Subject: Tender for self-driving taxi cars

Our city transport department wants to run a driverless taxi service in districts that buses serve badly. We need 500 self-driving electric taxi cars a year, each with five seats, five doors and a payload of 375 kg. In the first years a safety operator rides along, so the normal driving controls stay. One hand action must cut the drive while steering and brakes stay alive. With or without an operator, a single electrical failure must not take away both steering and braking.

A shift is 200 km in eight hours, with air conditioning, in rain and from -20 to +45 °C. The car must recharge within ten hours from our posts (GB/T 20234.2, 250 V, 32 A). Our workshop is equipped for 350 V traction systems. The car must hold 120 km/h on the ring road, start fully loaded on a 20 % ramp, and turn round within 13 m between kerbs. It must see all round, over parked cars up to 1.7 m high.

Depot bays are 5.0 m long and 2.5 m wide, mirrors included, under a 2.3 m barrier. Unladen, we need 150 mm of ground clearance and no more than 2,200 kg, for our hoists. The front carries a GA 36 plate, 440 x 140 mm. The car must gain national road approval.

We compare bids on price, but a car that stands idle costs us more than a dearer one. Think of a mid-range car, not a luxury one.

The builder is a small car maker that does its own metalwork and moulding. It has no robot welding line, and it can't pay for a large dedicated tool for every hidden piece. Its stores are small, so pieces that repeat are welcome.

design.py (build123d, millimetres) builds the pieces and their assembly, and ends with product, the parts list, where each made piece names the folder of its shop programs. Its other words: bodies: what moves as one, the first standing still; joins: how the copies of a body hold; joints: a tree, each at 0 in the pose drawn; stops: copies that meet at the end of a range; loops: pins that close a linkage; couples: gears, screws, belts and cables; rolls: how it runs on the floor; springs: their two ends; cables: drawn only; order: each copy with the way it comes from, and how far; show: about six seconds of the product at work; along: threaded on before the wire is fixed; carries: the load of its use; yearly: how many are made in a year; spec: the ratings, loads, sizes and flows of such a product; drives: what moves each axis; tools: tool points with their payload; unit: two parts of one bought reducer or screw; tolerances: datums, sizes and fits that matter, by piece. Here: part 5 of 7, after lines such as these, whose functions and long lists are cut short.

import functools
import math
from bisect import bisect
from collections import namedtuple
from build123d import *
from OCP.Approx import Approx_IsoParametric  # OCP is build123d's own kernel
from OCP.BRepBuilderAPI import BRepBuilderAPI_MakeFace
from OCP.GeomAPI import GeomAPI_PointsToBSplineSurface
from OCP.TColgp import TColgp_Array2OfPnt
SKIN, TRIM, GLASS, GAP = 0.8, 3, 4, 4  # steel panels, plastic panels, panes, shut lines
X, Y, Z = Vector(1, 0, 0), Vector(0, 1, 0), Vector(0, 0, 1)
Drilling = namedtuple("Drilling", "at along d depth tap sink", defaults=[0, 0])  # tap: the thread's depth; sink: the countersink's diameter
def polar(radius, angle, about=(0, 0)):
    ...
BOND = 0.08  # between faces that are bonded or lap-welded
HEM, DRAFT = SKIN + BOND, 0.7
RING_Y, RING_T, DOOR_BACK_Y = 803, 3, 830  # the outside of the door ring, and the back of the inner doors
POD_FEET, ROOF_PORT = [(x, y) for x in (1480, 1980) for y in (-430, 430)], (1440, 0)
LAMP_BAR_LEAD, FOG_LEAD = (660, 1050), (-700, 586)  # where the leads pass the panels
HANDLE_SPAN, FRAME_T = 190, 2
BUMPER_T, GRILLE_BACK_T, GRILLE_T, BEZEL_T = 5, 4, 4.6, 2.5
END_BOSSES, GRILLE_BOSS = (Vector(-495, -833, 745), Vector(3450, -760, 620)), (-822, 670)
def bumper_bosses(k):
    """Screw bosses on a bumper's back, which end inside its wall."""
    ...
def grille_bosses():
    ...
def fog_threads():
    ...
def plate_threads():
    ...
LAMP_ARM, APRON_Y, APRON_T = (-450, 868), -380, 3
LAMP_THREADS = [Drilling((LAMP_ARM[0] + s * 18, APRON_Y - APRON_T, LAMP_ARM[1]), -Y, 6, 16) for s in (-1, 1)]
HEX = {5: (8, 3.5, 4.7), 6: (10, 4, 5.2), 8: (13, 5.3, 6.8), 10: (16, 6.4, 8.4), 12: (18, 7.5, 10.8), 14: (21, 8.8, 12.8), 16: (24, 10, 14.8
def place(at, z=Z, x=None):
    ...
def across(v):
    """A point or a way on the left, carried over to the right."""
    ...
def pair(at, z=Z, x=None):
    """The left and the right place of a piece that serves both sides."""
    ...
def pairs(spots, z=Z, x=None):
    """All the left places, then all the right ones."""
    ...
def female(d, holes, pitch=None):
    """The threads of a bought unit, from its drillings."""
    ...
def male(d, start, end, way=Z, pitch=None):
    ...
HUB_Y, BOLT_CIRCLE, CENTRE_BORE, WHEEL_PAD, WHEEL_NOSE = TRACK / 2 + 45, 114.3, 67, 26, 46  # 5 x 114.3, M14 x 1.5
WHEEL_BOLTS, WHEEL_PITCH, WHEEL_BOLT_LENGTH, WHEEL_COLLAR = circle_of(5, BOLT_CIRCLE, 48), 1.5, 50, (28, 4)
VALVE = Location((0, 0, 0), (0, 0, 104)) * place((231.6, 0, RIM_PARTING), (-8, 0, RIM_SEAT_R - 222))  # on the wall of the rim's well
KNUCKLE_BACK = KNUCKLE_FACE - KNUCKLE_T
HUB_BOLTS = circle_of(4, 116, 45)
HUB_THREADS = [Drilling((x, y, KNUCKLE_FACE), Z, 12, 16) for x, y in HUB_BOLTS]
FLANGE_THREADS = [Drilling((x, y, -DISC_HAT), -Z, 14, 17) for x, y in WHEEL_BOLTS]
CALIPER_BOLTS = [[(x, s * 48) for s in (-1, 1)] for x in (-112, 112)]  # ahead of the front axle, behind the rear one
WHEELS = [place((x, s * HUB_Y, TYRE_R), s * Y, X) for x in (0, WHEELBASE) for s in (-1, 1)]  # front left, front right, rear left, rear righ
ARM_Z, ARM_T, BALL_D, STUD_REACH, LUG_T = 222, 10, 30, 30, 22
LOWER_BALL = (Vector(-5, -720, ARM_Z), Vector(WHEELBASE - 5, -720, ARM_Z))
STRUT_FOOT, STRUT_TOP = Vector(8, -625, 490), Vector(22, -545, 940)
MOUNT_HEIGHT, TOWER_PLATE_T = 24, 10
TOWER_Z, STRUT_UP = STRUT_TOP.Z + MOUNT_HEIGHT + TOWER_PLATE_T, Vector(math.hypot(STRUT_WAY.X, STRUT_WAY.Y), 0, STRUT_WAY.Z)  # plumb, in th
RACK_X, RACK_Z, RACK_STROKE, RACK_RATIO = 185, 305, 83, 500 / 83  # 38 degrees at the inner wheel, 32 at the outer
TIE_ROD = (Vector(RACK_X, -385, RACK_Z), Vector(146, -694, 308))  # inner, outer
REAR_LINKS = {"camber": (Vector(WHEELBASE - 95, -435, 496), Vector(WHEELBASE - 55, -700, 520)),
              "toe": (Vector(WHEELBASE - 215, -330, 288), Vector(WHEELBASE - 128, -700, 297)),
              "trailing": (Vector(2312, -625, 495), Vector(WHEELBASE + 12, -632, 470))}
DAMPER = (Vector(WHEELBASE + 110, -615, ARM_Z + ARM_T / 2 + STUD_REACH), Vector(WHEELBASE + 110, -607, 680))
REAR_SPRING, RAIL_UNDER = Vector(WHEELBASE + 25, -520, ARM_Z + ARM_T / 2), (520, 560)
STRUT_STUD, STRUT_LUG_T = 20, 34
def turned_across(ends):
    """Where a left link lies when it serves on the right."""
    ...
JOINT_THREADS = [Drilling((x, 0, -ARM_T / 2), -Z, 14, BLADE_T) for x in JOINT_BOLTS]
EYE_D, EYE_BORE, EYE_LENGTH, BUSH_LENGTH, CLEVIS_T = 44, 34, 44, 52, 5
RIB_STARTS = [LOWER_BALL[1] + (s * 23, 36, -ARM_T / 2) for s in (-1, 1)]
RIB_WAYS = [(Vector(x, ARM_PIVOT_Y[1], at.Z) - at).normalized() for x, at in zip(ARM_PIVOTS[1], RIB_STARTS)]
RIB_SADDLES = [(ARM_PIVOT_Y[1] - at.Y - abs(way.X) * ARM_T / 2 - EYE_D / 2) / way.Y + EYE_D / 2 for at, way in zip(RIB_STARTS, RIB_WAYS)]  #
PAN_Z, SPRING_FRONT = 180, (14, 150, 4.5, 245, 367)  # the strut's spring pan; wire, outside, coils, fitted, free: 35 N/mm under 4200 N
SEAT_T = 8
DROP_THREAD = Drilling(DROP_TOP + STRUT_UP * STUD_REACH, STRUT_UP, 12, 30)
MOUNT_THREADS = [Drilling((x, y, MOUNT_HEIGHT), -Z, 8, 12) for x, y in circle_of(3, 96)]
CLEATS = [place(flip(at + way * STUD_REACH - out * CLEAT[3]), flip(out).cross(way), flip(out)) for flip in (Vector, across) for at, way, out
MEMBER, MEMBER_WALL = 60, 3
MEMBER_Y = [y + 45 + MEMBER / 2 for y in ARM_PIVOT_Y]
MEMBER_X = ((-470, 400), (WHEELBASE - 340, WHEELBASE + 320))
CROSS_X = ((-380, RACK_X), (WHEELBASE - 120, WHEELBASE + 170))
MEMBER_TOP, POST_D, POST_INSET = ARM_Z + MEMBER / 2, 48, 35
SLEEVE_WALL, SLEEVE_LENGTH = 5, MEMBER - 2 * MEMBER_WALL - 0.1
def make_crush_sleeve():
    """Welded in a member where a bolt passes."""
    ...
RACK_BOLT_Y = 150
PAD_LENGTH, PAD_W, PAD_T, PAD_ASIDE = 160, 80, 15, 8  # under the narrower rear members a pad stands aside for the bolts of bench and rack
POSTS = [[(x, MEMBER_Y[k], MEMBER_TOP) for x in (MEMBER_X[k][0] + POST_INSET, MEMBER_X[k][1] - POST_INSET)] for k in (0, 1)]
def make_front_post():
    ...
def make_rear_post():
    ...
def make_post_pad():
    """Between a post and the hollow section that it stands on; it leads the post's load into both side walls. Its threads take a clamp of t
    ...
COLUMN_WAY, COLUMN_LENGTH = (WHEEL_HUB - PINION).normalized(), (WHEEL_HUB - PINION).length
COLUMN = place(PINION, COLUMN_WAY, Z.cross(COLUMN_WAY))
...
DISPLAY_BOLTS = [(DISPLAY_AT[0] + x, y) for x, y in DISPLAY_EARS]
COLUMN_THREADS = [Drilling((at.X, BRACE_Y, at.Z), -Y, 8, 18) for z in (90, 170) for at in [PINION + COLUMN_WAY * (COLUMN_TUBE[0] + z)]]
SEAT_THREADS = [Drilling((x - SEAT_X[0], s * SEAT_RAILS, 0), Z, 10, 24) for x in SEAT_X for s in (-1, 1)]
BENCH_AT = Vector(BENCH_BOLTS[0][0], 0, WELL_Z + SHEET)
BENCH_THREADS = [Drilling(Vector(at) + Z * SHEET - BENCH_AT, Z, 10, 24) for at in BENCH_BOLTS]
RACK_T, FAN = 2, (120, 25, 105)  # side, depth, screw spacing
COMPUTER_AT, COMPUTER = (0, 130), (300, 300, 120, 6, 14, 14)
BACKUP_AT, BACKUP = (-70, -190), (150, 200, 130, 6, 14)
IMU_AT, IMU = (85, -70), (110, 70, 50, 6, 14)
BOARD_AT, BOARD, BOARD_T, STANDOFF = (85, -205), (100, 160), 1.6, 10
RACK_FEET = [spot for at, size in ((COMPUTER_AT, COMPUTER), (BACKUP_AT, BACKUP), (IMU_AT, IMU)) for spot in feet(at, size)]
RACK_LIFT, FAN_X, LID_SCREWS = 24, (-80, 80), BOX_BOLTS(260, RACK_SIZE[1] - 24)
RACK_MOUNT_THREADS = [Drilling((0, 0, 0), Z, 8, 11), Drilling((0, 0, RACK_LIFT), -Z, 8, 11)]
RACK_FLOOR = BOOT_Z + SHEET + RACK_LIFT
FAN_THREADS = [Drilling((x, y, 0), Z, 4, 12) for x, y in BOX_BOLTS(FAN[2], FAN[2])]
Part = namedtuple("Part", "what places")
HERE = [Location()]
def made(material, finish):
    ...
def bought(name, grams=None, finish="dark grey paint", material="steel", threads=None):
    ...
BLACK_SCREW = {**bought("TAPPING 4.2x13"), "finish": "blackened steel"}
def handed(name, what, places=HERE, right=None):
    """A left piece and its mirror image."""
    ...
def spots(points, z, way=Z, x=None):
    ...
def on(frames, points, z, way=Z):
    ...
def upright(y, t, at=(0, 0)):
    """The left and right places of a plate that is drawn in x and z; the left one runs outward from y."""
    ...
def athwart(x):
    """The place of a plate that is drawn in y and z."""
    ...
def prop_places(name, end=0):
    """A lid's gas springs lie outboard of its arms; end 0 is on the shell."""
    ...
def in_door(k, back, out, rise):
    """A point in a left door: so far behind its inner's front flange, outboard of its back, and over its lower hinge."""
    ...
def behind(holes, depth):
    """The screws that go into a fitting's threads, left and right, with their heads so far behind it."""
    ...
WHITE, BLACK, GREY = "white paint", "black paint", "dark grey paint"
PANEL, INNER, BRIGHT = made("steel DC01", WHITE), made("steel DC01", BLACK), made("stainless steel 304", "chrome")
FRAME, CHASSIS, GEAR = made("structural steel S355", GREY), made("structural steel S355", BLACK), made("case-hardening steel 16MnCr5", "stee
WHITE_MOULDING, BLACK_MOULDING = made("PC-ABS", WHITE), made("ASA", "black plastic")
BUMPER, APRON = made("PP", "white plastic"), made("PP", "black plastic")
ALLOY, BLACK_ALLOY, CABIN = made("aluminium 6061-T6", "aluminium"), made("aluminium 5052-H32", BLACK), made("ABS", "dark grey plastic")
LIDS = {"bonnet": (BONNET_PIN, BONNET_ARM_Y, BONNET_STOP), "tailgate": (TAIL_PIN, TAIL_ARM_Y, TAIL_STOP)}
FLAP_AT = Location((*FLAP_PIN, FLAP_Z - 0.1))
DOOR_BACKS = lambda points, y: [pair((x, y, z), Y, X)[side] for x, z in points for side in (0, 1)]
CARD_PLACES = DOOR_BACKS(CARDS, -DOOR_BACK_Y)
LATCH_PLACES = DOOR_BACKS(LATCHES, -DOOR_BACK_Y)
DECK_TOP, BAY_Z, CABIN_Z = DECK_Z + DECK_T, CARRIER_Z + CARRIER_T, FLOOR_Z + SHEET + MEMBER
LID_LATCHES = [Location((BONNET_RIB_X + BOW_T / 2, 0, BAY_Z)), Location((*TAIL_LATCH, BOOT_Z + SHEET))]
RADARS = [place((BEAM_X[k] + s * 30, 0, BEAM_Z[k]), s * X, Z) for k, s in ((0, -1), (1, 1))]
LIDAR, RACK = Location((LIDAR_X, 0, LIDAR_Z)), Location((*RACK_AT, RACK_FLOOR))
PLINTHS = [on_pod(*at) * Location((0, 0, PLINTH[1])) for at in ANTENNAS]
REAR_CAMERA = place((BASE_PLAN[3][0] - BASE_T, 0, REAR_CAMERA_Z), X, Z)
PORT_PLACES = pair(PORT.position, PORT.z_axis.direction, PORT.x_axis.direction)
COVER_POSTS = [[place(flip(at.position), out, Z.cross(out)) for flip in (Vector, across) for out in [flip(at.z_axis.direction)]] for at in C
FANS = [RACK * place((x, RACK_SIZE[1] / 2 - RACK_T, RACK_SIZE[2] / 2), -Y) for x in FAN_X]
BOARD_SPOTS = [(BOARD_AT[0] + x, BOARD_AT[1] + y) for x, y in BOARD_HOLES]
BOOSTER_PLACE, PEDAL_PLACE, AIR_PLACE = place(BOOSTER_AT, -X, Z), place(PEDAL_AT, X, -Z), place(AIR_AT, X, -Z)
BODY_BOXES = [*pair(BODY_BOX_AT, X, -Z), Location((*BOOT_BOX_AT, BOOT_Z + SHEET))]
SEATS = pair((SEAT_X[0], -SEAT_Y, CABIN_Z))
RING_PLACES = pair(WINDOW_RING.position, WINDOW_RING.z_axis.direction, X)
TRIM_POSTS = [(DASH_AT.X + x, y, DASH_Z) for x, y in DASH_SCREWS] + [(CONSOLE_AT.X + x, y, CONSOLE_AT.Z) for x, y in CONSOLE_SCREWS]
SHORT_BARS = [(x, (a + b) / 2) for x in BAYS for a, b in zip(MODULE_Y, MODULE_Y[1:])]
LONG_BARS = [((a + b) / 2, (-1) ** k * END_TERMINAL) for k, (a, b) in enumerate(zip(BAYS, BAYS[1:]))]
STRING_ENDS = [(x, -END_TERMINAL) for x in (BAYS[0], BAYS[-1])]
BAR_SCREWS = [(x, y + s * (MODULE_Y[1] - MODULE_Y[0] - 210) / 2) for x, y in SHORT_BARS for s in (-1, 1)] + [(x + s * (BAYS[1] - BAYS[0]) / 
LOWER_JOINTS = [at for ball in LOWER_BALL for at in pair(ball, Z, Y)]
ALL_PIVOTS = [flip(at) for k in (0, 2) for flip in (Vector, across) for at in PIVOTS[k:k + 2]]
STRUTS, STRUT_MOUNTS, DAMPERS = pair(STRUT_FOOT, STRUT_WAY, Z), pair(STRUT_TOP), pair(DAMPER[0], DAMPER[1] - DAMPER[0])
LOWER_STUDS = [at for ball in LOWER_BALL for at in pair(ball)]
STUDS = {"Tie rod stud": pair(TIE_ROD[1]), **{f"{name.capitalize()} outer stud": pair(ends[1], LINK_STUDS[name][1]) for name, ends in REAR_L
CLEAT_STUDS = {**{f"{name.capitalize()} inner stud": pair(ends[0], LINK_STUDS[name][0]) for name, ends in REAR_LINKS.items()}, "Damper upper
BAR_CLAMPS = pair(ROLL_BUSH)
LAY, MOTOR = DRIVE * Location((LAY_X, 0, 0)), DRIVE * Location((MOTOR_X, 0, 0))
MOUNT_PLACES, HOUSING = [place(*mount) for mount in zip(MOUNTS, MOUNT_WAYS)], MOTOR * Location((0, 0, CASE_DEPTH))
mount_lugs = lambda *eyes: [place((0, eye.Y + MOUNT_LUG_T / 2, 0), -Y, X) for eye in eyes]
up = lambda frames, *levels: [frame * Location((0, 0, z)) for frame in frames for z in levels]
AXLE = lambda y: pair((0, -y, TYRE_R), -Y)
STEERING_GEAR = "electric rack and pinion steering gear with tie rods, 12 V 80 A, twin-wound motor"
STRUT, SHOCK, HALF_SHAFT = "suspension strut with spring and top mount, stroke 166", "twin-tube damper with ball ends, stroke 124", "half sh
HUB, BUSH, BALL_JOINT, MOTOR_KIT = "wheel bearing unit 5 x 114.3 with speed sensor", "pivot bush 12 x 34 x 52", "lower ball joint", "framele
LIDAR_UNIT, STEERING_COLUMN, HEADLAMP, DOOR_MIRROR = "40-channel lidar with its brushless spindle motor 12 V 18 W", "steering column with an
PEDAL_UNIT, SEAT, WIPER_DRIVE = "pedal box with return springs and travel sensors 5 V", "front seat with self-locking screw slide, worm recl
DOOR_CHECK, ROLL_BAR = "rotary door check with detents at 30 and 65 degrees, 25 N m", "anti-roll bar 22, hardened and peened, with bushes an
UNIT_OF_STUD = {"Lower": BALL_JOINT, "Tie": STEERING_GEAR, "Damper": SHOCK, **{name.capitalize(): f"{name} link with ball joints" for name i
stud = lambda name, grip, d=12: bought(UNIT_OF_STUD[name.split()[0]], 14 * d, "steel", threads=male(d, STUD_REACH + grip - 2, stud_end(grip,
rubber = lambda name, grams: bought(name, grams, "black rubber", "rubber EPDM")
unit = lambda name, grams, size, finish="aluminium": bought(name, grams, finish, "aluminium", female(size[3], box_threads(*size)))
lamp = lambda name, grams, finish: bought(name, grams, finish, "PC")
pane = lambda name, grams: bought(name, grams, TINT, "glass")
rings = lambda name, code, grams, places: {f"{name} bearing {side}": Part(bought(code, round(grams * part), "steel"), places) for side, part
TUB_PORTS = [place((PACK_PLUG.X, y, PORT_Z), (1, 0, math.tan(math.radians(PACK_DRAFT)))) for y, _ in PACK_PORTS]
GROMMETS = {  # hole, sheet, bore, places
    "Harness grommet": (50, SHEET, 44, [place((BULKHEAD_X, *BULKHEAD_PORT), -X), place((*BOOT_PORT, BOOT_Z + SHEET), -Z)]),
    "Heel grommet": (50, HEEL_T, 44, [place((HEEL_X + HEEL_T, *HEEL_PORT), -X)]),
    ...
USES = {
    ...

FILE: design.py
    "Sill": Part(FRAME, pair((BULKHEAD_X, SILL[0] / 2 - INNER_Y, FLOOR_Z - SILL[1] / 2), X, Z)),
    "Nut bar": Part(FRAME, pair((PACK_BOLTS[0] - 40, -PACK_BOLT_Y, FLOOR_Z - NUT_BAR[1] / 2), X, Z)),
    "Seat member": Part(FRAME, spots([(x, MEMBER - INNER_Y) for x in SEAT_X], CABIN_Z - MEMBER / 2, Y, Z)),
    "Dash member": Part(FRAME, spots([(BULKHEAD_X + MEMBER / 2, -INNER_Y)], FLOOR_Z + SHEET + DASH_MEMBER_H / 2, Y, Z)),
    "Seat sleeve": Part(FRAME, spots(sorted(SEAT_BOLTS), CABIN_Z - (MEMBER + SLEEVE_LENGTH) / 2)),
    **{f"{name} post": Part(FRAME, pair((x, MEMBER / 2 - INNER_Y, FLOOR_Z + SHEET))) for name, x in zip(("Hinge", "Centre"), POST_X)},
    "Cross car beam": Part(FRAME, [place((POST_X[0], MEMBER - INNER_Y, CROSS_BEAM_Z), Y)]),
    **handed("bulkhead", made("steel DC01", GREY)),
    **handed("scuttle", INNER),
    "Front rail": Part(FRAME, pair((RAIL_ENDS[0][0], RAIL_Y[0], RAIL_UNDER[0] + RAILS[0][1] / 2), X, Z)),
    "Rail pad": Part(FRAME, pairs([(x, RAIL_Y[0], RAIL_UNDER[0] - PAD_T) for x in (POSTS[0][0][0], RAIL_ENDS[0][1] - PAD_LENGTH / 2)])),
    "Front knee": Part(FRAME, pair((BULKHEAD_X - SHEET - MEMBER / 2, RAIL_Y[0], FLOOR_Z))),
    "Front post": Part(FRAME, pairs(POSTS[0])),
    "Carrier": Part(FRAME, [Location((0, 0, CARRIER_Z))]),
    **handed("apron", FRAME),
    "Tower gusset": Part(FRAME, [at for x in (TOWER[0], TOWER[1] - APRON_T) for at in athwart(x)] + [place((x, 0, 0), -X, -Y) for x in (TOWER[0] + APRON_T, TOWER[1])]),
    "Tower plate": Part(FRAME, [Location((0, 0, TOWER_Z - TOWER_PLATE_T)), place((0, 0, TOWER_Z), -Z)]),
    "Tower pad": Part(FRAME, pairs([(x, RAIL_Y[0], BAY_Z) for x in TOWER_POST_X])),
    "Tower post": Part(FRAME, pairs([(x, APRON_Y + MEMBER / 2, BAY_Z + PAD_T) for x in TOWER_POST_X])),
    "Pedal doubler": Part(FRAME, athwart(BOOSTER_AT.X)),
    "Heel board": Part(FRAME, athwart(HEEL_X)),
    "Torque box": Part(FRAME, pair((HEEL_X - TORQUE_BOX[1] / 2, -INNER_Y, FLOOR_Z + SHEET + TORQUE_BOX[0] / 2), Y, Z)),
    "Rear knee": Part(FRAME, pair((HEEL_X + HEEL_T + RAILS[1][1] / 2, RAIL_Y[1], FLOOR_Z))),
    "Rear rail": Part(FRAME, pair((RAIL_ENDS[1][0], RAIL_Y[1], RAIL_UNDER[1] + RAILS[1][1] / 2), X, Z)),
    "Rear floor member": Part(FRAME, spots([(x, RAIL_Y[1] + RAILS[1][0] / 2) for x, _, _ in POSTS[1]], RAIL_UNDER[1] + RAILS[1][1] / 2, Y, Z)),
    "Bench member": Part(FRAME, spots([(BENCH_X, -WELL_Y)], BOOT_Z - MEMBER / 2, Y, Z)),
    "Bench sleeve": Part(FRAME, spots(BELT_BOLTS, BOOT_Z - (MEMBER + SLEEVE_LENGTH) / 2)),
    "Floor pad": Part(FRAME, pairs([(x + s * PAD_ASIDE, y, RAIL_UNDER[1] - PAD_T) for s, (x, y, _) in zip((-1, 1), POSTS[1])], Z, Y)),
    "Rear post": Part(FRAME, pairs(POSTS[1])),
    "Boot floor": Part(made("steel DC01", GREY), [Location((0, 0, BOOT_Z))]),
    "Seat pan": Part(made("steel DC01", GREY), HERE),
    "Wheelhouse wall": Part(INNER, upright(WALL_Y, WALL_T)),
    "Damper post": Part(FRAME, pair((DAMPER[1].X, WALL_Y + DAMPER_POST[1] / 2, BOOT_Z + SHEET))),
    **{f"{name} crash beam": Part(FRAME, [place((x, -half, z), Y, Z)]) for name, x, half, z in zip(("Front", "Rear"), BEAM_X, BEAM_HALF, BEAM_Z)},
    "Bumper bracket": Part(CHASSIS, [at * place((0, y, 0), Z, -X) for at in RADARS for y in (-150, 150)]),
    "Grille bracket": Part(CHASSIS, on(RADARS[:1], [(0, y) for y in (-150, 150)], 0)),
    **{f"{name} bumper stay": Part(CHASSIS, pair(at, way, Y)) for name, at, way in zip(("Front", "Rear"), END_BOSSES, (X, -X))},
    "Body cleat": Part(CHASSIS, [at for k, at in enumerate(CLEATS) if k % 4 != 1]),
    "Upper spring seat": Part(CHASSIS, pair((REAR_SPRING.X, REAR_SPRING.Y, RAIL_UNDER[1]), -Z)),
    **handed("front wheelhouse", INNER),
    **handed("rear wheelhouse", INNER),
    "Door ring": Part(CHASSIS, upright(-INNER_Y, RING_T)),
    "Window ring": Part(CHASSIS, [WINDOW_RING, place(across((WINDOW_RING * Location((0, 0, RING_T))).position), -across(WINDOW_RING.z_axis.direction), X)]),
    **handed("cant rail", CHASSIS, RING_PLACES[:1], RING_PLACES[1:]),
    "Centre pillar": Part(CHASSIS, [at * Location((PILLAR_FOOT[0], s * PILLAR_FOOT[1], 0), (0, 0, s * (90 - PILLAR_LEAN))) for at, s in zip(RING_PLACES, (1, -1))]),
    **{f"{name} bow": Part(FRAME, HERE) for name in ("First", "Second", "Third")},
    "Fourth bow": Part(FRAME, athwart(BOW_X[3])),
    "Pod foot": Part(CHASSIS, spots(POD_FEET, DECK_Z - FOOT_LENGTH)),
    "Post leaf": Part(CHASSIS, leaves(0, -LUG) + leaves(1, -LUG)),
    "Striker": Part(CHASSIS, DOOR_BACKS(LATCHES, -RING_Y - STRIKER_T)),
    "Striker eye": Part(CHASSIS, [*(at * place((STRIKER_X, -STRIKER_T / 2, LATCH_T), Y, X) for at in LATCH_PLACES), place((BONNET_RIB_X + (BOW_T + STRIKER_T) / 2, 0, bonnet_rib_z()), -X, Y), place((TAIL_LATCH[0], -STRIKER_T / 2, SHELVES[0]), Y, X)]),
    **{f"{name.capitalize()} bracket": Part(CHASSIS, upright(y + LUG + 0.1, LUG, pin)) for name, (pin, y, _) in LIDS.items()},
    "Flap bracket": Part(CHASSIS, up([FLAP_AT], -LUG)),
    "Column bracket": Part(FRAME, [place((0, BRACE_Y + LUG, 0), -Y, X)]),
    "Long trim post": Part(FRAME, [Location(at) for at in TRIM_POSTS] + spots(DISPLAY_BOLTS, DASH_Z)),
    "Roof": Part(PANEL, HERE),
    **handed("body side", PANEL),
    **handed("wing", PANEL),
    "Stop pin": Part(bought("ISO2338 10x20"), DOOR_STOPS + [pair((x, y + LUG + 0.1, z), -Y)[side] for pin, y, stop in LIDS.values() for x, z in [polar(STOP_R, stop, pin)] for side in (0, 1)] + on([FLAP_AT], [polar(STOP_R, FLAP_STOP)], -LUG)),
    # Glass, lamps and trim
    "Cowl": Part(BLACK_MOULDING, HERE),
    "Windscreen": Part(pane("laminated windscreen", 12500), HERE),
    **{name: part for k, side in enumerate(("Driver", "Passenger")) for name, part in (
        (f"{side} wiper bracket", Part(CHASSIS, [WIPERS[k]])), (f"{side} wiper", Part(bought(f"wiper arm with flat blade {WIPER_BLADES[k][1] - WIPER_BLADES[k][0]}", 480 - 90 * k, BLACK), [WIPER_ARMS[k]])))},
    "Wiper motor": Part(bought(WIPER_DRIVE, 1300, "aluminium", "aluminium"), WIPERS),
    "Wiper spindle": Part(bought(WIPER_DRIVE, 140, "steel", threads=male(8, WIPER_HUB[1] - 1, WIPER_HUB[1] + 12)), WIPERS),
    "Wiper bolt": Part(bought("ISO4017 M6x12"), on(WIPERS, [h.at for h in WIPER_THREADS], WIPER_FOOT + WIPER_FLANGE)),
    "Wiper nut": Part(bought("ISO7040 M8"), up(WIPERS, WIPER_HUB[1])),
    **handed("lamp housing", bought(HEADLAMP, 2600, "#14181d plastic", "PC-ABS", female(6, LAMP_THREADS))),
    **handed("lamp lens", lamp(HEADLAMP, 380, "clear")),
    **handed("light guide", lamp(HEADLAMP, 40, "white plastic")),
    **handed("projector", lamp(HEADLAMP, 60, "chrome")),
    **handed("indicator", lamp(HEADLAMP, 30, "chrome")),
    "Lamp bolt": Part(bought("ISO7380 M6x16"), behind(LAMP_THREADS, APRON_T)),
    "Front bumper": Part(BUMPER, HERE),
    "Front lip": Part(APRON, HERE),
    "Grille back": Part(BLACK_MOULDING, HERE),
    "Grille": Part(made("ABS", "chrome"), HERE),
    **handed("grille blade", BRIGHT),
    "Number plate": Part(bought("number plate 440 x 140 on its plinth", 450, "white plastic", "ABS", female(6, plate_threads())), HERE),
    "Plinth screw": Part(bought("ISO7380 M6x12"), [place(h.at - h.along * (BUMPER_T + BOND), -h.along) for h in plate_threads()]),
    **handed("fog bezel", APRON),
    "Fog lamp": Part(bought("LED fog lamp 12 V 8 W", 180, "chrome", "PC", female(4, fog_threads())), [Location(), Location((0, 0, 2 * FOG_LEAD[1]), (180, 0, 0))]),
    "Fog lamp screw": Part(bought("ISO4762 M4x12"), behind(fog_threads(), BEZEL_T)),
    "Rear bumper": Part(BUMPER, HERE),
    "Rear valance": Part(APRON, HERE),
    "Bumper screw": Part(BLACK_SCREW, [place(at - way * 2, -way) for k in (0, 1) for at, way, _ in bumper_bosses(k)]),
    "Grille screw": Part(BLACK_SCREW, [place(at - way * 2, -way) for at, way, _ in grille_bosses()]),
    **handed("front arch trim", BLACK_MOULDING),
    **handed("rear arch trim", BLACK_MOULDING),
    "Sill trim": Part(made("PVC", "black plastic"), [Location((sum(SILL_TRIM_ENDS) / 2, s * RING_Y, 0), (0, 0, 90 + s * 90)) for s in (-1, 1)]),
    **handed("tail lamp", lamp("LED tail lamp 12 V 6 W", 480, "#b3121b plastic")),
    **handed("quarter glass", pane("toughened pillar glass", 260)),
    # Doors
    **{name: part for k, door in enumerate(("front", "rear")) for name, part in {
        **handed(f"{door} door inner", INNER), **handed(f"{door} door skin", PANEL), **handed(f"{door} window frame", INNER), **handed(f"{door} window surround", BRIGHT),
        **handed(f"{door} door glass", pane(f"toughened {door} door glass", 3600)), **handed(f"{door} cladding", BLACK_MOULDING), **handed(f"{door} bright strip", BRIGHT),
        **handed(f"{door} handle", bought("door handle with touch switch", 260, WHITE, "PA6", female(5, handle_threads(k)))),
        **handed(f"{door} door seal", rubber(f"{door} door seal, hollow sponge ring, free height 1.4 times the fitted one, 5 N per 100 mm", 1400)),
        **handed(f"{door} handle backing", bought("door handle carrier", 70, "aluminium", "zinc"))}.items()},
    **handed("mirror base", bought(DOOR_MIRROR, 400, "black plastic", "PA6", female(6, mirror_threads()))),
    **handed("mirror housing", bought(DOOR_MIRROR, 500, "black plastic", "PA6")),
    **handed("mirror cap", bought(DOOR_MIRROR, 250, WHITE, "ABS")),
    **handed("mirror glass", bought(DOOR_MIRROR, 90, "chrome", "glass")),
    **handed("mirror backing", bought("door mirror carrier", 35, "aluminium", "zinc")),
    "Handle screw": Part(bought("ISO7380 M5x12"), [at for k in (0, 1) for at in behind(handle_threads(k), HEM + BACKING_T + 0.1)]),
    "Mirror screw": Part(bought("ISO7380 M6x16"), behind(mirror_threads(), HEM + FRAME_T + BACKING_T + 0.2)),
    "Door post": Part(FRAME, [at for k, way in enumerate(HINGE_WAYS) for at in pair(in_door(k, DOOR_POST[0] / 2, DOOR_POST[1] / 2, -DOOR_POST_DROP), way)]),
    **{f"{name} door beam": Part(FRAME, pair(in_door(k, DOOR_POST[0], DOOR_BEAM_D / 2, DOOR_BEAM_RISE), Y.cross(HINGE_WAYS[k]))) for k, name in enumerate(("Front", "Rear"))},
    "Door leaf": Part(CHASSIS, leaves(0, 0.1) + leaves(1, 0.1)),
    "Check bracket": Part(bought(DOOR_CHECK, 160, BLACK), CHECK_BRACKETS),
    "Check barrel": Part(bought(DOOR_CHECK, 300, BLACK, threads=female(8, [CHECK_THREAD])), CHECK_BARRELS),
    "Check bolt": Part(bought("ISO4017 M8x16"), on(CHECK_BRACKETS, CHECK_BOLTS, -LUG - CHECK_T, -Z)),
    "Lever bolt": Part(bought("ISO4017 M8x25"), on(CHECK_BARRELS, [CHECK_THREAD.at], LUG + 0.1)),
    "Door latch": Part(bought("electric door latch 12 V 20 W with hand release", 650, "black plastic", threads=female(6, LATCH_THREADS)), LATCH_PLACES),
    "Door latch screw": Part(bought("ISO7380 M6x12"), on(LATCH_PLACES, [h.at for h in LATCH_THREADS], -TRAY_T, -Z)),
    "Short trim post": Part(FRAME, on(CARD_PLACES, CARD_SCREWS, 0)),
    "Front door card": Part(CABIN, CARD_PLACES[:2]),
    "Rear door card": Part(CABIN, CARD_PLACES[2:]),
    "Card screw": Part(bought("ISO7380 M6x12"), on(CARD_PLACES, CARD_SCREWS, CARD_SIZES[0][2])),
    "Hinge pin": Part(bought("shoulder screw 10 x 10.6, M8", 16, "steel", threads=male(8, -9, 0)), DOOR_PINS + [at for pin, y, _ in LIDS.values() for at in pair((pin[0], y + 0.1, pin[1]), -Y)] + [FLAP_AT]),
    # Bonnet, tailgate and charge flap
    "Bonnet": Part(PANEL, HERE),
    "Bonnet rib": Part(CHASSIS, athwart(BONNET_RIB_X)),
    **{f"{name.capitalize()} arm": Part(CHASSIS, upright(y, ARM_PLATE)) for name, (_, y, _) in LIDS.items()},
    **{f"{name.capitalize()} prop lug": Part(CHASSIS, upright(y, ARM_PLATE, PROPS[name][0])) for name, (_, y, _) in LIDS.items()},
    **{f"{name.capitalize()} prop {part}": Part(bought(f"gas spring 8/18, stroke 200, length 485, {force} N", grams, finish), prop_places(name, end)) for name, force in zip(LIDS, (250, 400)) for end, (part, grams, finish) in enumerate((("tube", 170, BLACK), ("rod", 110, "steel")))},
    "Prop pin": Part(bought("shoulder screw 10 x 20, M8", 22, "steel", threads=male(8, -9, 0)), [at for name, (_, y, _) in LIDS.items() for x, z in PROPS[name] for at in pair((x, y - ARM_PLATE, z), -Y)]),
    "Ornament": Part(lamp("bonnet ornament", 40, "#b3121b plastic"), HERE),
    "Tailgate": Part(PANEL, HERE),
    "Tailgate seal": Part(rubber("tailgate seal, hollow sponge ring on a steel carrier, free height 1.4 times the fitted one, 5 N per 100 mm", 900), HERE),
    **{f"{name} tailgate shelf": Part(INNER, [Location((0, 0, z))]) for name, z in zip(("Lower", "Upper"), SHELVES)},
    "Tailgate spine": Part(INNER, upright(SHELF_T / 2, SHELF_T)[:1]),
    "Rear screen": Part(pane("toughened rear screen", 5200), HERE),
    "Spoiler": Part(WHITE_MOULDING, HERE),
    "Lamp bar": Part(lamp("LED tail lamp bar 12 V 12 W", 1300, "#b3121b plastic"), HERE),
    **{f"{name} latch": Part(bought(f"electric {name.lower()} latch 12 V 20 W", 700, "black plastic", threads=female(6, LID_LATCH_THREADS)), [at]) for name, at in zip(("Bonnet", "Tailgate"), LID_LATCHES)},
    "Lid latch bolt": Part(bought("ISO4017 M6x12"), [at for frame, t in zip(LID_LATCHES, (CARRIER_T, SHEET)) for at in on([frame], [h.at for h in LID_LATCH_THREADS], -t, -Z)]),
    "Charge flap": Part(WHITE_MOULDING, HERE),
    "Flap arm": Part(CHASSIS, [Location((0, 0, FLAP_Z))]),
    "Flap rib": Part(CHASSIS, athwart(FLAP_RIB_X)),
    "Flap catch": Part(bought("magnetic push latch 40 N", 20, "black plastic", "PA6", female(6, CATCH_THREADS)), [FLAP_AT * FLAP_CATCH]),
    "Catch screw": Part(bought("ISO7380 M6x16"), on([FLAP_AT * FLAP_CATCH], [h.at for h in CATCH_THREADS], -LUG, -Z)),
    "Charge inlet": Part(bought("charge inlet GB/T 20234.2, 250 V 32 A", 600, "black plastic", "PA6"), [Location(INLET - Z * 0.1)]),
    "Inlet bolt": Part(bought("ISO7380 M6x16"), on([FLAP_AT], [h.at for h in INLET_THREADS], 6)),
    # Roof pod
    "Pod deck": Part(BLACK_ALLOY, [Location((0, 0, DECK_Z))]),
    "Deck rib": Part(BLACK_ALLOY, [place((x, 0, DECK_TOP), X, Y) for x in DECK_RIB_X]),
    "Mast rib": Part(BLACK_ALLOY, upright(-DECK_RIB_Y, DECK_T, (DECK_RIB_X[0], DECK_TOP))),
    **{f"Base {name}": Part(BLACK_ALLOY, base_places(k)[:1 + (0 < k < 4)]) for k, name in enumerate(("fascia", "corner", "side", "quarter", "tail"))},
    **{f"{name} cover post": Part(ALLOY, places) for name, places in zip(("Front", "Rear"), COVER_POSTS)},
    "Front camera": Part(unit("road camera 8 MP, 12 V 3 W", 160, CAMERA, "black plastic"), spots(CAMERAS, DECK_TOP)),
    "Sensor hub": Part(unit("sensor hub with Ethernet switch 12 V 8 W", 450, SENSOR_HUB), spots([ROOF_PORT], DECK_TOP)),
    "Camera screw": Part(bought("ISO4762 M4x12"), spots(DECK_FEET, DECK_Z, -Z)),
    "Lidar mast": Part(ALLOY, [Location((LIDAR_X, 0, DECK_TOP))]),
    "Mast screw": Part(bought("ISO7380 M6x16"), on([LIDAR], MAST_BOLTS, DECK_Z - LIDAR_Z, -Z)),
    "Deck bolt": Part(bought("ISO4017 M8x16"), spots(POD_FEET, DECK_TOP)),
    "Pod cover": Part(BUMPER, HERE),
    "Camera window": Part(made("acrylic", "black plastic"), [CAMERA_WINDOW]),
    "Window screw": Part(BLACK_SCREW, [CAMERA_WINDOW * Location((*at, WINDOW_T)) for at in WINDOW_SCREWS]),
    "Camera port": Part(BUMPER, PORT_PLACES),
    "Port glass": Part(bought("cover glass 54 in its ring", 30, "black plastic", "glass"), on(PORT_PLACES, [(PORT_LENS[0], 0)], -PORT_DEPTH)),
    "Corner camera": Part(unit("wide-angle camera 12 V 3 W", 120, CORNER_CAMERA, "black plastic"), CORNER_CAMERAS),
    "Rear camera": Part(bought("rear-view camera 12 V 3 W", 70, "black plastic", "aluminium", female(4, REAR_CAMERA_THREADS)), [REAR_CAMERA]),
    "Rear camera screw": Part(bought("ISO4762 M4x12"), on([REAR_CAMERA], [h.at for h in REAR_CAMERA_THREADS], BASE_T)),
    "Antenna": Part(bought("satellite antenna 5 V 0.2 W", 420, "white plastic", "ASA", female(6, [Drilling((0, 0, 0), Z, 6, 14)])), PLINTHS),
    "Antenna screw": Part(bought("ISO7380 M6x16"), on(PLINTHS, [(0, 0)], -POD_T, -Z)),
    "Cover screw": Part(bought("ISO7380 M6x16"), [at for places in COVER_POSTS for at in places]),
    "Lidar plate": Part(ALLOY, up([LIDAR], -LIDAR_PLATE_T)),
    "Plate screw": Part(bought("ISO10642 M6x25"), on([LIDAR], MAST_BOLTS, -0.08)),
    "Lidar body": Part(bought(LIDAR_UNIT, 900, "aluminium", "aluminium", female(6, LIDAR_THREADS)), [LIDAR]),
    "Lidar head": Part(bought(LIDAR_UNIT, 620, "black plastic", "aluminium"), [LIDAR]),
    "Lidar screw": Part(bought("ISO4762 M6x20"), on([LIDAR], LIDAR_BOLTS, -LIDAR_PLATE_T, -Z)),
    "Lidar window": Part(bought(LIDAR_UNIT, 60, "clear", "PC"), [LIDAR]),
    "Cone seal": Part(bought("closed-cell EPDM sponge ring 115.4 x 125 x 9", 8, "black rubber", "foam"), [LIDAR]),
    "Radar": Part(bought("radar 77 GHz, 12 V 7 W", 320, "black plastic", "PBT", female(6, RADAR_THREADS)), RADARS),

    "Radar bolt": Part(bought("ISO7380 M6x16"), on(RADARS, [h.at for h in RADAR_THREADS], -RAIL_WALL, -Z)),
    # Battery
    "Battery tub": Part(made("aluminium 5052-H32", "aluminium"), HERE),
    "Battery shield": Part(CHASSIS, [Location((0, 0, PACK_BOTTOM - 2))]),
    "Pack member": Part(made("aluminium 6063-T6", "aluminium"), spots([(x, -PACK_MEMBER[2] / 2) for x in PACK_MEMBER_X], PACK_BOTTOM + PACK_T + PACK_MEMBER[0] / 2, Y, Z)),
    "Pack bracket": Part(made("aluminium 5052-H32", "aluminium"), [place((x + (PACK_MEMBER[1] + PACK_BRACKET_T * (1 - s)) / 2, 0, 0), X * s, Y * s) for x in PACK_MEMBER_X[:-1] for s in (-1, 1)]),
    "Pack vent": Part(rubber("battery vent for a 50 hole, with a breathing membrane that bursts at 5 kPa", 45), TUB_PORTS[3:]),
    "Cooling plate": Part(bought("roll-bonded cooling plate", 3200, "aluminium", "aluminium"), spots([(x, 0) for x in BAYS], PACK_BOTTOM + PACK_T)),
    "Battery module": Part(bought("lithium-ion module 22 V 150 Ah with cell monitor, protection and thermistors", 19500, "#2f5f9e plastic", "aluminium", female(6, TERMINALS)), [Location((x, y, MODULE_Z), (0, 0, 180 * (k % 2))) for k, x in enumerate(BAYS) for y in MODULE_Y]),
    "Short busbar": Part(made("copper", "copper"), spots(SHORT_BARS, BUSBAR_Z, Z, Y)),
    "Long busbar": Part(made("copper", "copper"), spots(LONG_BARS, BUSBAR_Z)),
    "Cable lug": Part(bought("crimp lug 70 mm2, M6", 30, "copper", "copper"), spots(STRING_ENDS, BUSBAR_Z)),
    "Terminal bolt": Part(bought("ISO4017 M6x12"), spots(BAR_SCREWS + STRING_ENDS, BUSBAR_Z + 3)),
    "Junction box": Part(bought("battery junction box 350 V 400 A with two contactors, precharge relay and resistor 50 ohm, fuse and controller", 7500, "black plastic", "PA6"), spots([JUNCTION_AT], PACK_BOTTOM + PACK_T)),
    "Module bolt": Part(bought("ISO4762 M6x20"), spots([(x + u, y + v) for x in BAYS for y in MODULE_Y for u, v in EARS] + JUNCTION_BOLTS, PACK_BOTTOM + PACK_T + PACK_MEMBER[0] + EAR_T)),
    "Battery lid": Part(made("aluminium 5052-H32", "aluminium"), [Location((0, 0, LID_Z))]),
    "Pack rail": Part(CHASSIS, [Location((0, -PACK_BOLT_Y, LID_Z - PACK_T - PACK_RAIL[1])), place((0, PACK_BOLT_Y, LID_Z - PACK_T), -Z)]),
    "Pack bolt": Part(bought("ISO4017 M10x25"), spots(PACK_HOLES, LID_Z - PACK_T - PACK_RAIL[1], -Z)),
    # Front bay
    "Inverter": Part(unit("traction inverter 350 V 450 A with overload and thermal protection and three outlets fused 40 A", 11000, INVERTER), spots([INVERTER_AT], BAY_Z)),
    "Charger": Part(unit("charger 6.6 kW with converter 350 V to 12 V 250 A", 13000, CHARGER), spots([CHARGER_AT], BAY_Z)),
    "Distribution box": Part(unit("fuse and relay box with vehicle controller 12 V 250 A", 4500, FUSE_BOX, "black plastic"), spots([FUSE_BOX_AT], BAY_Z)),
    "Service battery": Part(unit("lead battery 12 V 60 Ah with terminal fuse 250 A", 17000, BATTERY_12V, "black plastic"), spots([BATTERY_AT], BAY_Z)),
    "Stability pump": Part(unit("stability control pump 12 V 40 A", 2600, STABILITY_PUMP), spots([PUMP_AT], BAY_Z)),
    "Cooling pack": Part(bought("radiator and condenser with fan and pump 12 V 400 W and compressor 350 V 3 kW, filled", 27000, "#25282c plastic", "aluminium", female(8, RADIATOR_THREADS)), spots([(RADIATOR_X, 0)], BAY_Z)),
    "Bay bolt": Part(bought("ISO4017 M8x16"), spots(BAY_FEET, CARRIER_Z, -Z)),
    "Brake booster": Part(unit("electric brake booster with master cylinder 12 V 50 A", 5200, BOOSTER), [BOOSTER_PLACE]),
    **{name: Part(bought(PEDAL_UNIT, grams, BLACK), [PEDAL_PLACE]) for name, grams in (("Pedal box", 1500), ("Brake pedal", 1000), ("Accelerator pedal", 600))},
    "Pedal spring": Part(bought(PEDAL_UNIT, 50, "steel", "spring steel"), on([PEDAL_PLACE], [(PEDAL_SEAT[0], y) for y in PEDAL_Y], PEDAL_FLANGE)),
    "Air unit": Part(unit("air conditioner with heater 350 V 5 kW and blower 12 V 250 W", 14000, AIR_UNIT, "black plastic"), [AIR_PLACE]),
    "Pedal bolt": Part(bought("ISO4017 M8x25"), on([PEDAL_PLACE], feet((0, 0), BOOSTER), PEDAL_FLANGE)),
    "Bulkhead bolt": Part(bought("ISO4017 M8x16"), on([AIR_PLACE], feet((0, 0), AIR_UNIT), -SHEET, -Z)),
    # Cabin and boot
    "Body controller": Part(unit("body controller with fuses 12 V 30 A", 450, BODY_BOX, "black plastic"), BODY_BOXES),
    "Controller bolt": Part(bought("ISO4017 M6x12"), on(BODY_BOXES, feet((0, 0), BODY_BOX), -SHEET, -Z)),
    "Column tube": Part(bought(STEERING_COLUMN, 3400, BLACK, threads=female(8, COLUMN_THREADS)), HERE),
    "Column shaft": Part(bought(STEERING_COLUMN, 2600, "steel"), [COLUMN]),
    "Column bolt": Part(bought("ISO4017 M8x25"), [place(Vector(h.at) + Y * LUG, Y) for h in COLUMN_THREADS]),
    "Column seal": Part(rubber("steering shaft seal for a 52 hole", 14), [place(COLUMN_PORT, X, Y)]),
    "Steering wheel": Part(bought("steering wheel 370 with airbag", 3800, "black plastic", "magnesium"), up([COLUMN], COLUMN_LENGTH)),
    "Floor mat": Part(made("rubber EPDM", "black rubber"), spots([(x, s * SEAT_Y) for x in (960, 1915) for s in (-1, 1)], FLOOR_Z + SHEET)),
    "Dashboard": Part(CABIN, [Location(DASH_AT)]),
    "Console": Part(CABIN, [Location(CONSOLE_AT)]),
    "Trim screw": Part(bought("ISO7380 M6x12"), [Location((x, y, z + DASH[1])) for x, y, z in TRIM_POSTS]),
    "Display": Part(bought("instrument and map display 12 V 25 W", 2400, "black plastic", "PC"), [Location((DISPLAY_AT[0], 0, DASH_Z + DASH[1]))]),
    "Display screw": Part(bought("ISO4762 M6x20"), spots(DISPLAY_BOLTS, DASH_Z + DASH[1] + EAR_T)),
    "Stop button": Part(bought("latching emergency stop button 22 mm, two break contacts, 24 V 3 A", 90, "#c0281e plastic", "PA6", male(22, -14, 0)), on([Location(CONSOLE_AT)], [STOP_BUTTON], CONSOLE[1])),
    "Button nut": Part(bought("panel nut M22 x 1.5", 3, "black plastic", "PA6", female(22, [Drilling((0, 0, 0), Z, 22, HEX[22][2])])), on([Location(CONSOLE_AT)], [STOP_BUTTON], CONSOLE[1] - TRIM, -Z)),
    "Seat rails": Part(bought(SEAT, 5000, BLACK, threads=female(10, SEAT_THREADS)), SEATS),
    "Front seat": Part(bought(SEAT, 12000, "#33363b plastic", "foam"), SEATS),
    "Seat back": Part(bought(SEAT, 12000, "#33363b plastic", "foam"), SEATS),
    "Seat bolt": Part(bought("ISO4017 M10x80"), spots(SEAT_BOLTS, FLOOR_Z, -Z)),
    "Rear bench": Part(bought("rear bench with three belts", 42000, "#33363b plastic", "foam", female(10, BENCH_THREADS)), [Location(BENCH_AT)]),
    "Bench bolt": Part(bought("ISO4017 M10x25"), [place(at, -Z) for at in BENCH_BOLTS[:2]]),
    "Belt bolt": Part(bought("ISO4017 M10x80"), spots(BELT_BOLTS, BOOT_Z - MEMBER, -Z)),
    "Rack chassis": Part(BLACK_ALLOY, [RACK]),
    "Rack mount": Part(bought("rubber buffer 30 x 24, M8", 45, "black rubber", "rubber", female(8, RACK_MOUNT_THREADS)), spots(RACK_BOLTS, BOOT_Z + SHEET)),
    "Rack mount bolt": Part(bought("ISO4017 M8x12"), spots(RACK_BOLTS, RACK_FLOOR + RACK_T) + spots(RACK_BOLTS, BOOT_Z, -Z)),
    "Computer": Part(unit("driving computer with network switch 12 V 600 W", 14000, COMPUTER), on([RACK], [COMPUTER_AT], RACK_T)),
    "Backup battery": Part(unit("sealed lead battery 12 V 26 Ah with terminal fuse 80 A", 8500, BACKUP, "black plastic"), on([RACK], [BACKUP_AT], RACK_T)),
    "Inertial unit": Part(unit("satellite and inertial navigation unit 12 V 6 W", 600, IMU), on([RACK], [IMU_AT], RACK_T)),
    "Unit bolt": Part(bought("ISO4017 M6x12"), on([RACK], RACK_FEET, 0, -Z)),
    "Board spacer": Part(bought("hexagon standoff M3 x 10", 2, "brass", "brass", female(3, [Drilling((0, 0, 0), Z, 3, STANDOFF)])), on([RACK], BOARD_SPOTS, RACK_T)),
    "Power board": Part(made("FR4", "green plastic"), on([RACK], [BOARD_AT], RACK_T + STANDOFF)),
    "Board screw": Part(bought("ISO7380 M3x6"), on([RACK], BOARD_SPOTS, 0, -Z) + on([RACK], BOARD_SPOTS, RACK_T + STANDOFF + BOARD_T)),
    "Fan": Part(bought("fan 120 x 25, 12 V 5 W", 160, "black plastic", "PBT", female(4, FAN_THREADS)), FANS),
    "Fan screw": Part(bought("ISO4762 M4x12"), on(FANS, [h.at for h in FAN_THREADS], -RACK_T, -Z)),
    "Rack lid": Part(BLACK_ALLOY, [RACK]),
    "Lid screw": Part(BLACK_SCREW, on([RACK], LID_SCREWS, RACK_SIZE[2] + RACK_T)),
    **{name: Part(rubber(f"grommet {bore} x {hole} x {t:g}", round(hole / 8)), places) for name, (hole, t, bore, places) in GROMMETS.items()},
    # Subframes and suspension
    **{f"{name} side member": Part(CHASSIS, pair((MEMBER_X[k][0], MEMBER_Y[k], ARM_Z), X, Z)) for k, name in enumerate(("Front", "Rear"))},
    **{f"{name} cross member": Part(CHASSIS, spots([(x, MEMBER_Y[k] + MEMBER / 2) for x in CROSS_X[k]], ARM_Z, Y, Z)) for k, name in enumerate(("Front", "Rear"))},
    "Subframe sleeve": Part(FRAME, up([at for posts in POSTS for at in pairs([(x, y, ARM_Z) for x, y, _ in posts])] + pair((RACK_X, -RACK_BOLT_Y, ARM_Z)), -SLEEVE_LENGTH / 2)),
    "Pivot clevis": Part(CHASSIS, [place(at - out * 45, out, X) for at in ALL_PIVOTS for out in [Y * math.copysign(1, at.Y)]]),
    "Toe cleat": Part(CHASSIS, CLEATS[1::4]),
    "Rear mount lug": Part(CHASSIS, mount_lugs(*MOUNTS[:2])),
    "Front mount lug": Part(CHASSIS, mount_lugs(MOUNTS[2])),
    "Motor mount lug": Part(CHASSIS, mount_lugs(MOUNTS[3])),
    "Mount eye": Part(CHASSIS, MOUNT_PLACES),
    "Mount shell": Part(bought(BUSH, 90, "black rubber"), MOUNT_PLACES),
    "Mount sleeve": Part(bought(BUSH, 110, "steel"), MOUNT_PLACES),
    "Subframe bolt": Part(bought("ISO4017 M14x90"), [at for k in (0, 1) for at in pairs([(x, y, z - MEMBER) for x, y, z in POSTS[k]], -Z)]),
    **{f"{name} arm": Part(CHASSIS, [Location(ball - Z * ARM_T / 2), place(across(ball) + Z * ARM_T / 2, -Z)]) for name, ball in zip(("Front", "Rear"), LOWER_BALL)},
    "Arm eye": Part(CHASSIS, [place(at, X) for at in ALL_PIVOTS]),
    "Arm rib": Part(CHASSIS, [place(flip(at + way * (eye - min(RIB_SADDLES))) - side * (ARM_T / 2), side, flip(way))
                              for flip in (Vector, across) for at, way, eye in zip(RIB_STARTS, RIB_WAYS, RIB_SADDLES) for side in [Z.cross(flip(way))]]),
    "Lower spring seat": Part(CHASSIS, pair(REAR_SPRING)),
    "Bush shell": Part(bought(BUSH, 90, "black rubber"), [place(at, X) for at in ALL_PIVOTS]),
    "Bush sleeve": Part(bought(BUSH, 110, "steel"), [place(at, X) for at in ALL_PIVOTS]),
    "Pivot bolt": Part(bought("ISO4017 M12x80"), [place(at - X * (BUSH_LENGTH / 2 + CLEVIS_T), -X) for at in ALL_PIVOTS]),
    "Pivot nut": Part(bought("ISO7040 M12"), [place(at + X * (BUSH_LENGTH / 2 + CLEVIS_T), X) for at in ALL_PIVOTS]),
    "Lower joint": Part(bought(BALL_JOINT, 900, BLACK, threads=female(14, JOINT_THREADS)), LOWER_JOINTS),
    "Front joint bolt": Part(bought("ISO4017 M14x30"), on(LOWER_JOINTS[:2], [h.at for h in JOINT_THREADS], ARM_T / 2)),
    "Rear joint bolt": Part(bought("ISO4017 M14x30"), on(LOWER_JOINTS[2:], [h.at for h in JOINT_THREADS], ARM_T / 2)),
    "Lower ball stud": Part(stud("Lower", LUG_T, 16), LOWER_STUDS),
    "Lower ball nut": Part(bought("ISO7040 M16"), up(LOWER_STUDS, STUD_REACH + LUG_T)),
    **{name: Part(stud(name, LUG_T), places) for name, places in STUDS.items()},
    **{name: Part(stud(name, ARM_T), places) for name, places in CLEAT_STUDS.items()},
    "Knuckle nut": Part(bought("ISO7040 M12"), up([at for places in STUDS.values() for at in places], STUD_REACH + LUG_T)),
    "Cleat nut": Part(bought("ISO7040 M12"), up([at for places in CLEAT_STUDS.values() for at in places], STUD_REACH + ARM_T)),
    **{key: part for name, ends in REAR_LINKS.items() for key, part in handed(f"{name} link", bought(UNIT_OF_STUD[name.capitalize()], 1100, BLACK), [Location(ends[0])], [turned_across(ends)]).items()},
    "Strut tube": Part(bought(STRUT, 4200, BLACK, threads=male(STRUT_STUD, -STRUT_LUG_T - 28, 2 - STRUT_LUG_T, STRUT_UP) + female(12, [DROP_THREAD])), STRUTS),
    "Strut rod": Part(bought(STRUT, 1500, "steel"), STRUTS),
    "Strut mount": Part(bought(STRUT, 900, BLACK, threads=female(8, MOUNT_THREADS)), STRUT_MOUNTS),
    "Front spring": Part(bought(STRUT, 2900, BLACK, "spring steel"), up(STRUTS, PAN_Z)),
    "Strut nut": Part(bought("ISO7040 M20"), pair(STRUT_FOOT - Z * STRUT_LUG_T, -Z)),
    "Tower bolt": Part(bought("ISO4017 M8x25"), on(STRUT_MOUNTS, [h.at for h in MOUNT_THREADS], TOWER_Z + APRON_T - STRUT_TOP.Z)),
    "Roll bar": Part(bought(ROLL_BAR, 2200, BLACK, "spring steel"), pair((ROLL_BUSH.X, 0, ROLL_BUSH.Z), -Y, BAR_ARM)),
    "Bar clamp": Part(bought(ROLL_BAR, 350, BLACK), BAR_CLAMPS),
    "Clamp bolt": Part(bought("ISO4017 M8x25"), on(BAR_CLAMPS, CLAMP_BOLTS, CLAMP_TOP - CLAMP_T, -Z)),
    "Drop link": Part(bought(UNIT_OF_STUD["Drop"], 380, BLACK), pair(DROP_LINK[0], DROP_LINK[1] - DROP_LINK[0], Y)),
    "Drop upper stud": Part(stud("Drop", ARM_T), pair(DROP_LINK[1])),
    "Damper tube": Part(bought(SHOCK, 1900, BLACK), DAMPERS),
    "Damper rod": Part(bought(SHOCK, 800, "steel"), DAMPERS),
    "Rear spring": Part(made("spring steel", BLACK), pair(REAR_SPRING + Z * SEAT_T)),
    # Corners
    **handed("front knuckle", made("ductile iron", BLACK), WHEELS[:1], WHEELS[1:2]),
    **handed("rear knuckle", made("ductile iron", BLACK), WHEELS[2:3], WHEELS[3:]),
    "Hub carrier": Part(bought(HUB, 1900, "steel", threads=female(12, HUB_THREADS)), WHEELS),
    "Hub flange": Part(bought(HUB, 2300, "steel", threads=female(14, FLANGE_THREADS, WHEEL_PITCH)), WHEELS),
    "Hub bolt": Part(bought("ISO4017 M12x40"), on(WHEELS, HUB_BOLTS, KNUCKLE_BACK, -Z)),
    "Front disc": Part(made("cast iron", "blackened steel"), WHEELS[:2]),
    "Rear disc": Part(made("cast iron", "blackened steel"), WHEELS[2:]),
    "Front caliper": Part(bought("floating brake caliper with pads", 6400, GREY, "cast iron"), WHEELS[:2]),
    "Rear caliper": Part(bought("floating brake caliper with pads and parking motor 12 V 15 A", 4600, GREY, "cast iron"), WHEELS[2:]),
    "Caliper bolt": Part(bought("ISO4017 M12x40"), [at for k in (0, 1) for at in on(WHEELS[2 * k:2 * k + 2], CALIPER_BOLTS[k], KNUCKLE_BACK - 14, -Z)]),
    "Wheel": Part(made("aluminium A356", "aluminium") | {"inside": BLACK}, WHEELS),
    "Tyre": Part(bought("tyre 235/50 R19", 12500, "black rubber", "rubber"), WHEELS),
    "Tyre valve": Part(rubber("snap-in tyre valve for an 11.5 hole", 15), [at * VALVE for at in WHEELS]),
    "Centre cap": Part(made("PC-ABS", "black plastic"), WHEELS),
    "Wheel bolt": Part(bought("wheel bolt M14 x 1.5 x 50 with flat collar 28, grade 10.9", 105, "zinc steel", threads=male(14, -WHEEL_BOLT_LENGTH, -WHEEL_PAD, pitch=WHEEL_PITCH)), on(WHEELS, WHEEL_BOLTS, WHEEL_PAD)),
    # Steering gear and drive
    "Rack housing": Part(bought(STEERING_GEAR, 9500, "aluminium", "aluminium", female(12, RACK_THREADS)), [Location((RACK_X, 0, RACK_Z))]),
    "Rack bar": Part(bought(STEERING_GEAR, 3700, "steel"), [place((RACK_X, 0, RACK_Z), Y)]),
    "Pinion": Part(bought(STEERING_GEAR, 450, "steel"), [COLUMN]),
    **handed("tie rod", bought(STEERING_GEAR, 850, BLACK), [Location(TIE_ROD[0])], [Location(across(TIE_ROD[0]))]),
    "Rack bolt": Part(bought("ISO4017 M12x80"), pair((RACK_X, -RACK_BOLT_Y, MEMBER_TOP - MEMBER), -Z)),
    "Left gear case": Part(made("aluminium A356", "aluminium"), [DRIVE * Location((0, 0, 0), (180, 0, 0))]),
    "Right gear case": Part(made("aluminium A356", "aluminium"), [DRIVE]),
    "Case dowel": Part(bought("ISO2338 8x20"), on([DRIVE], CASE_DOWELS, -10)),
    "Motor dowel": Part(bought("ISO2338 8x20"), on([HOUSING], MOTOR_DOWELS, -10)),
    "Oil plug": Part(bought("screw plug DIN908 M22x1.5 with sealing ring", 55, "steel", threads=male(22, -14, 0)), on([DRIVE], OIL_PORTS[:2], -CASE_DEPTH, -Z)),
    "Breather": Part(bought("breather plug M22x1.5", 40, "brass", "brass", male(22, -12, 0)), on([DRIVE], OIL_PORTS[2:], -CASE_DEPTH, -Z)),
    "Case bolt": Part(bought("ISO4017 M8x25"), on([DRIVE], CASE_BOLTS, -CASE_FLANGE, -Z)),
    "Differential": Part(bought("open spur-gear differential", 5200, "steel"), [DRIVE]),
    "Final wheel": Part(GEAR, [DRIVE]),
    "Final wheel bolt": Part(bought("ISO4017 M10x25"), on([DRIVE], FINAL_BOLTS, SECOND_FACE[0] - 10, -Z)),
    "Layshaft": Part(GEAR, [LAY]),
    "Lay wheel": Part(GEAR, [LAY]),
    "Rotor shaft": Part(GEAR, [MOTOR]),
    **rings("Diff", "taper roller bearing 32008", 280, up([DRIVE], -CASE_ROOM - DIFF_BEARING[2], CASE_ROOM)),
    **rings("Lay", "cylindrical roller bearing NJ206 C3", 210, up([LAY], -SEAT_END, CASE_ROOM)),
    **rings("Shaft", "ball bearing 6206 C4", 200, up([MOTOR], -SEAT_END, CASE_ROOM)),
    **rings("Tail", "ball bearing 6205 C3 with non-contact seals and two O-rings against creep", 130, up([MOTOR], MOTOR_END)),
    "Diff seal": Part(bought("shaft seal 40 x 52 x 7", 12, "black rubber", "rubber NBR"), up([DRIVE], -CASE_DEPTH, CASE_DEPTH - SEAL_T)),
    "Rotor seal": Part(bought("shaft seal 30 x 52 x 7", 16, "black rubber", "rubber FKM"), up([MOTOR], CASE_DEPTH - SEAL_T)),
    "Rotor": Part(bought(MOTOR_KIT, 12700, "steel"), up([MOTOR], ROTOR_Z)),
    "Stator": Part(bought(MOTOR_KIT, 22000, "copper"), up([MOTOR], ROTOR_Z)),
    "Resolver rotor": Part(bought("resolver 7 V", 140, "steel"), up([MOTOR], MOTOR_END - 26)),
    "Resolver stator": Part(bought("resolver 7 V", 290, "steel", threads=female(4, RESOLVER_THREADS)), up([MOTOR], MOTOR_END - 26)),
    "Resolver screw": Part(bought("ISO4762 M4x35"), on([MOTOR], [h.at for h in RESOLVER_THREADS], MOTOR_END + COVER_T)),
    "Resolver seal": Part(rubber("cable seal 8 x 5", 1), on([MOTOR], [RESOLVER_PORT], MOTOR_END + COVER_T)),
    "Motor housing": Part(ALLOY, [HOUSING]),
    "Stator pin": Part(bought("ISO2338 10x20"), up([HOUSING * STATOR_PIN], -26)),
    "Hose barb": Part(bought("hose barb fitting M22x1.5, hose 16", 70, "brass", "brass", male(22, -14, 0)), [HOUSING * at for at in WATER_PORTS]),
    "Phase seal": Part(rubber("cable seal 25 x 20", 4), [HOUSING * place(PHASE_PORT.at, -Vector(PHASE_PORT.along))]),
    "Motor cover": Part(ALLOY, up([MOTOR], MOTOR_END)),
    "Motor stud": Part(bought("ROD M8x280"), on([MOTOR], MOTOR_BOLTS, MOTOR_END + COVER_T + 12)),
    "Motor nut": Part(bought("ISO7040 M8"), on([MOTOR], MOTOR_BOLTS, MOTOR_END + COVER_T)),
    "Mount bolt": Part(bought("ISO4017 M12x70"), up(MOUNT_PLACES, BUSH_LENGTH / 2)),
    "Inner joint": Part(bought(HALF_SHAFT, 2200, BLACK), AXLE(0)),
    "Joint cage": Part(bought(HALF_SHAFT, 450, "steel"), AXLE(INNER_JOINT_Y)),
    "Half shaft": Part(bought(HALF_SHAFT, 3300, BLACK), AXLE(INNER_JOINT_Y)),
    "Outer joint": Part(bought(HALF_SHAFT, 2100, "steel", threads=male(16, -14.5, 4)), WHEELS[:2]),
    "Hub nut": Part(bought("staking flange nut M16", 55, "steel", threads=female(16, [Drilling((0, 0, 0), Z, 16, HEX[16][2])])), up(WHEELS[:2], -14)),
}

# Pieces that serve in several places stand once in the list
ALIKE = {
    "Crush sleeve": ("Seat sleeve", "Subframe sleeve", "Bench sleeve"), "Post pad": ("Rail pad", "Tower pad", "Floor pad"), "Seat bolt": ("Seat bolt", "Belt bolt"),
    "Link cleat": ("Body cleat", "Toe cleat"), "Spring seat": ("Upper spring seat", "Lower spring seat"), "Bush eye": ("Arm eye", "Mount eye"),
    "Bush shell": ("Bush shell", "Mount shell"), "Bush sleeve": ("Bush sleeve", "Mount sleeve"), "Damper stud": ("Damper upper stud", "Damper lower stud"), "Stop pin": ("Stop pin", "Stator pin"),
    "Ring grommet": ("Ring grommet", "Apron grommet"), "Black tapping screw": ("Bumper screw", "Window screw", "Grille screw", "Lid screw"), "M4 cap screw": ("Camera screw", "Rear camera screw", "Fog lamp screw", "Fan screw"), "M6 cap screw": ("Module bolt", "Lidar screw", "Display screw"),
    "Short M6 button screw": ("Plinth screw", "Door latch screw", "Card screw", "Trim screw"), "Long M6 button screw": ("Cover screw", "Antenna screw", "Mast screw", "Radar bolt", "Lamp bolt", "Inlet bolt", "Mirror screw", "Catch screw"),
    "Short M6 bolt": ("Terminal bolt", "Lid latch bolt", "Controller bolt", "Unit bolt", "Wiper bolt"), "Short M8 bolt": ("Bay bolt", "Bulkhead bolt", "Deck bolt", "Check bolt"),
    "Long M8 bolt": ("Tower bolt", "Case bolt", "Pedal bolt", "Column bolt", "Lever bolt", "Clamp bolt"), "M10 bolt": ("Pack bolt", "Final wheel bolt", "Bench bolt"),
    "Joint bolt": ("Front joint bolt", "Rear joint bolt"), "Hub bolt": ("Hub bolt", "Caliper bolt"), "Long M12 bolt": ("Pivot bolt", "Rack bolt"), "M8 lock nut": ("Motor nut", "Wiper nut"), "M12 lock nut": ("Pivot nut", "Knuckle nut", "Cleat nut"),
    "Case dowel": ("Case dowel", "Motor dowel"), "Toe inner stud": ("Toe inner stud", "Drop lower stud", "Drop upper stud"), **{f"{name.capitalize()} link": (f"Left {name} link", f"Right {name} link") for name in REAR_LINKS}}
KIND = {use: next((kind for kind, uses in ALIKE.items() if use in uses), use) for use in USES}
PARTS = {kind: Part(USES[use].what, [at for one in ALIKE.get(kind, [use]) for at in USES[one].places]) for use, kind in KIND.items()}


if __name__ == "__main__":
    assembly = Compound(children=[
        *[at * piece for piece in [make_floor()] for at in PARTS["Floor"].places],  # Floor
        *[at * piece for piece in [make_sill()] for at in PARTS["Sill"].places],  # Sill
        *[at * piece for piece in [make_nut_bar()] for at in PARTS["Nut bar"].places],  # Nut bar
        *[at * piece for piece in [make_seat_member()] for at in PARTS["Seat member"].places],  # Seat member
        *[at * piece for piece in [make_dash_member()] for at in PARTS["Dash member"].places],  # Dash member
        *[at * piece for piece in [make_crush_sleeve()] for at in PARTS["Crush sleeve"].places],  # Crush sleeve
        *[at * piece for piece in [make_hinge_post()] for at in PARTS["Hinge post"].places],  # Hinge post
        *[at * piece for piece in [make_centre_post()] for at in PARTS["Centre post"].places],  # Centre post
        *[at * piece for piece in [make_cross_car_beam()] for at in PARTS["Cross car beam"].places],  # Cross car beam
        *[at * piece for piece in [make_left_bulkhead()] for at in PARTS["Left bulkhead"].places],  # Left bulkhead
        *[at * piece for piece in [make_right_bulkhead()] for at in PARTS["Right bulkhead"].places],  # Right bulkhead
        *[at * piece for piece in [make_left_scuttle()] for at in PARTS["Left scuttle"].places],  # Left scuttle
        *[at * piece for piece in [make_right_scuttle()] for at in PARTS["Right scuttle"].places],  # Right scuttle
        *[at * piece for piece in [make_front_rail()] for at in PARTS["Front rail"].places],  # Front rail

        *[at * piece for piece in [make_post_pad()] for at in PARTS["Post pad"].places],  # Post pad
        *[at * piece for piece in [make_front_knee()] for at in PARTS["Front knee"].places],  # Front knee
        *[at * piece for piece in [make_front_post()] for at in PARTS["Front post"].places],  # Front post
        *[at * piece for piece in [make_carrier()] for at in PARTS["Carrier"].places],  # Carrier
        *[at * piece for piece in [make_left_apron()] for at in PARTS["Left apron"].places],  # Left apron
        *[at * piece for piece in [make_right_apron()] for at in PARTS["Right apron"].places],  # Right apron
        *[at * piece for piece in [make_tower_gusset()] for at in PARTS["Tower gusset"].places],  # Tower gusset
        *[at * piece for piece in [make_tower_plate()] for at in PARTS["Tower plate"].places],  # Tower plate
        *[at * piece for piece in [make_tower_post()] for at in PARTS["Tower post"].places],  # Tower post
        *[at * piece for piece in [make_pedal_doubler()] for at in PARTS["Pedal doubler"].places],  # Pedal doubler
        *[at * piece for piece in [make_heel_board()] for at in PARTS["Heel board"].places],  # Heel board
        *[at * piece for piece in [make_torque_box()] for at in PARTS["Torque box"].places],  # Torque box
        *[at * piece for piece in [make_rear_knee()] for at in PARTS["Rear knee"].places],  # Rear knee
        *[at * piece for piece in [make_rear_rail()] for at in PARTS["Rear rail"].places],  # Rear rail
        *[at * piece for piece in [make_rear_floor_member()] for at in PARTS["Rear floor member"].places],  # Rear floor member
        *[at * piece for piece in [make_bench_member()] for at in PARTS["Bench member"].places],  # Bench member
        *[at * piece for piece in [make_rear_post()] for at in PARTS["Rear post"].places],  # Rear post
        *[at * piece for piece in [make_boot_floor()] for at in PARTS["Boot floor"].places],  # Boot floor
        *[at * piece for piece in [make_seat_pan()] for at in PARTS["Seat pan"].places],  # Seat pan
        *[at * piece for piece in [make_wheelhouse_wall()] for at in PARTS["Wheelhouse wall"].places],  # Wheelhouse wall
        *[at * piece for piece in [make_damper_post()] for at in PARTS["Damper post"].places],  # Damper post
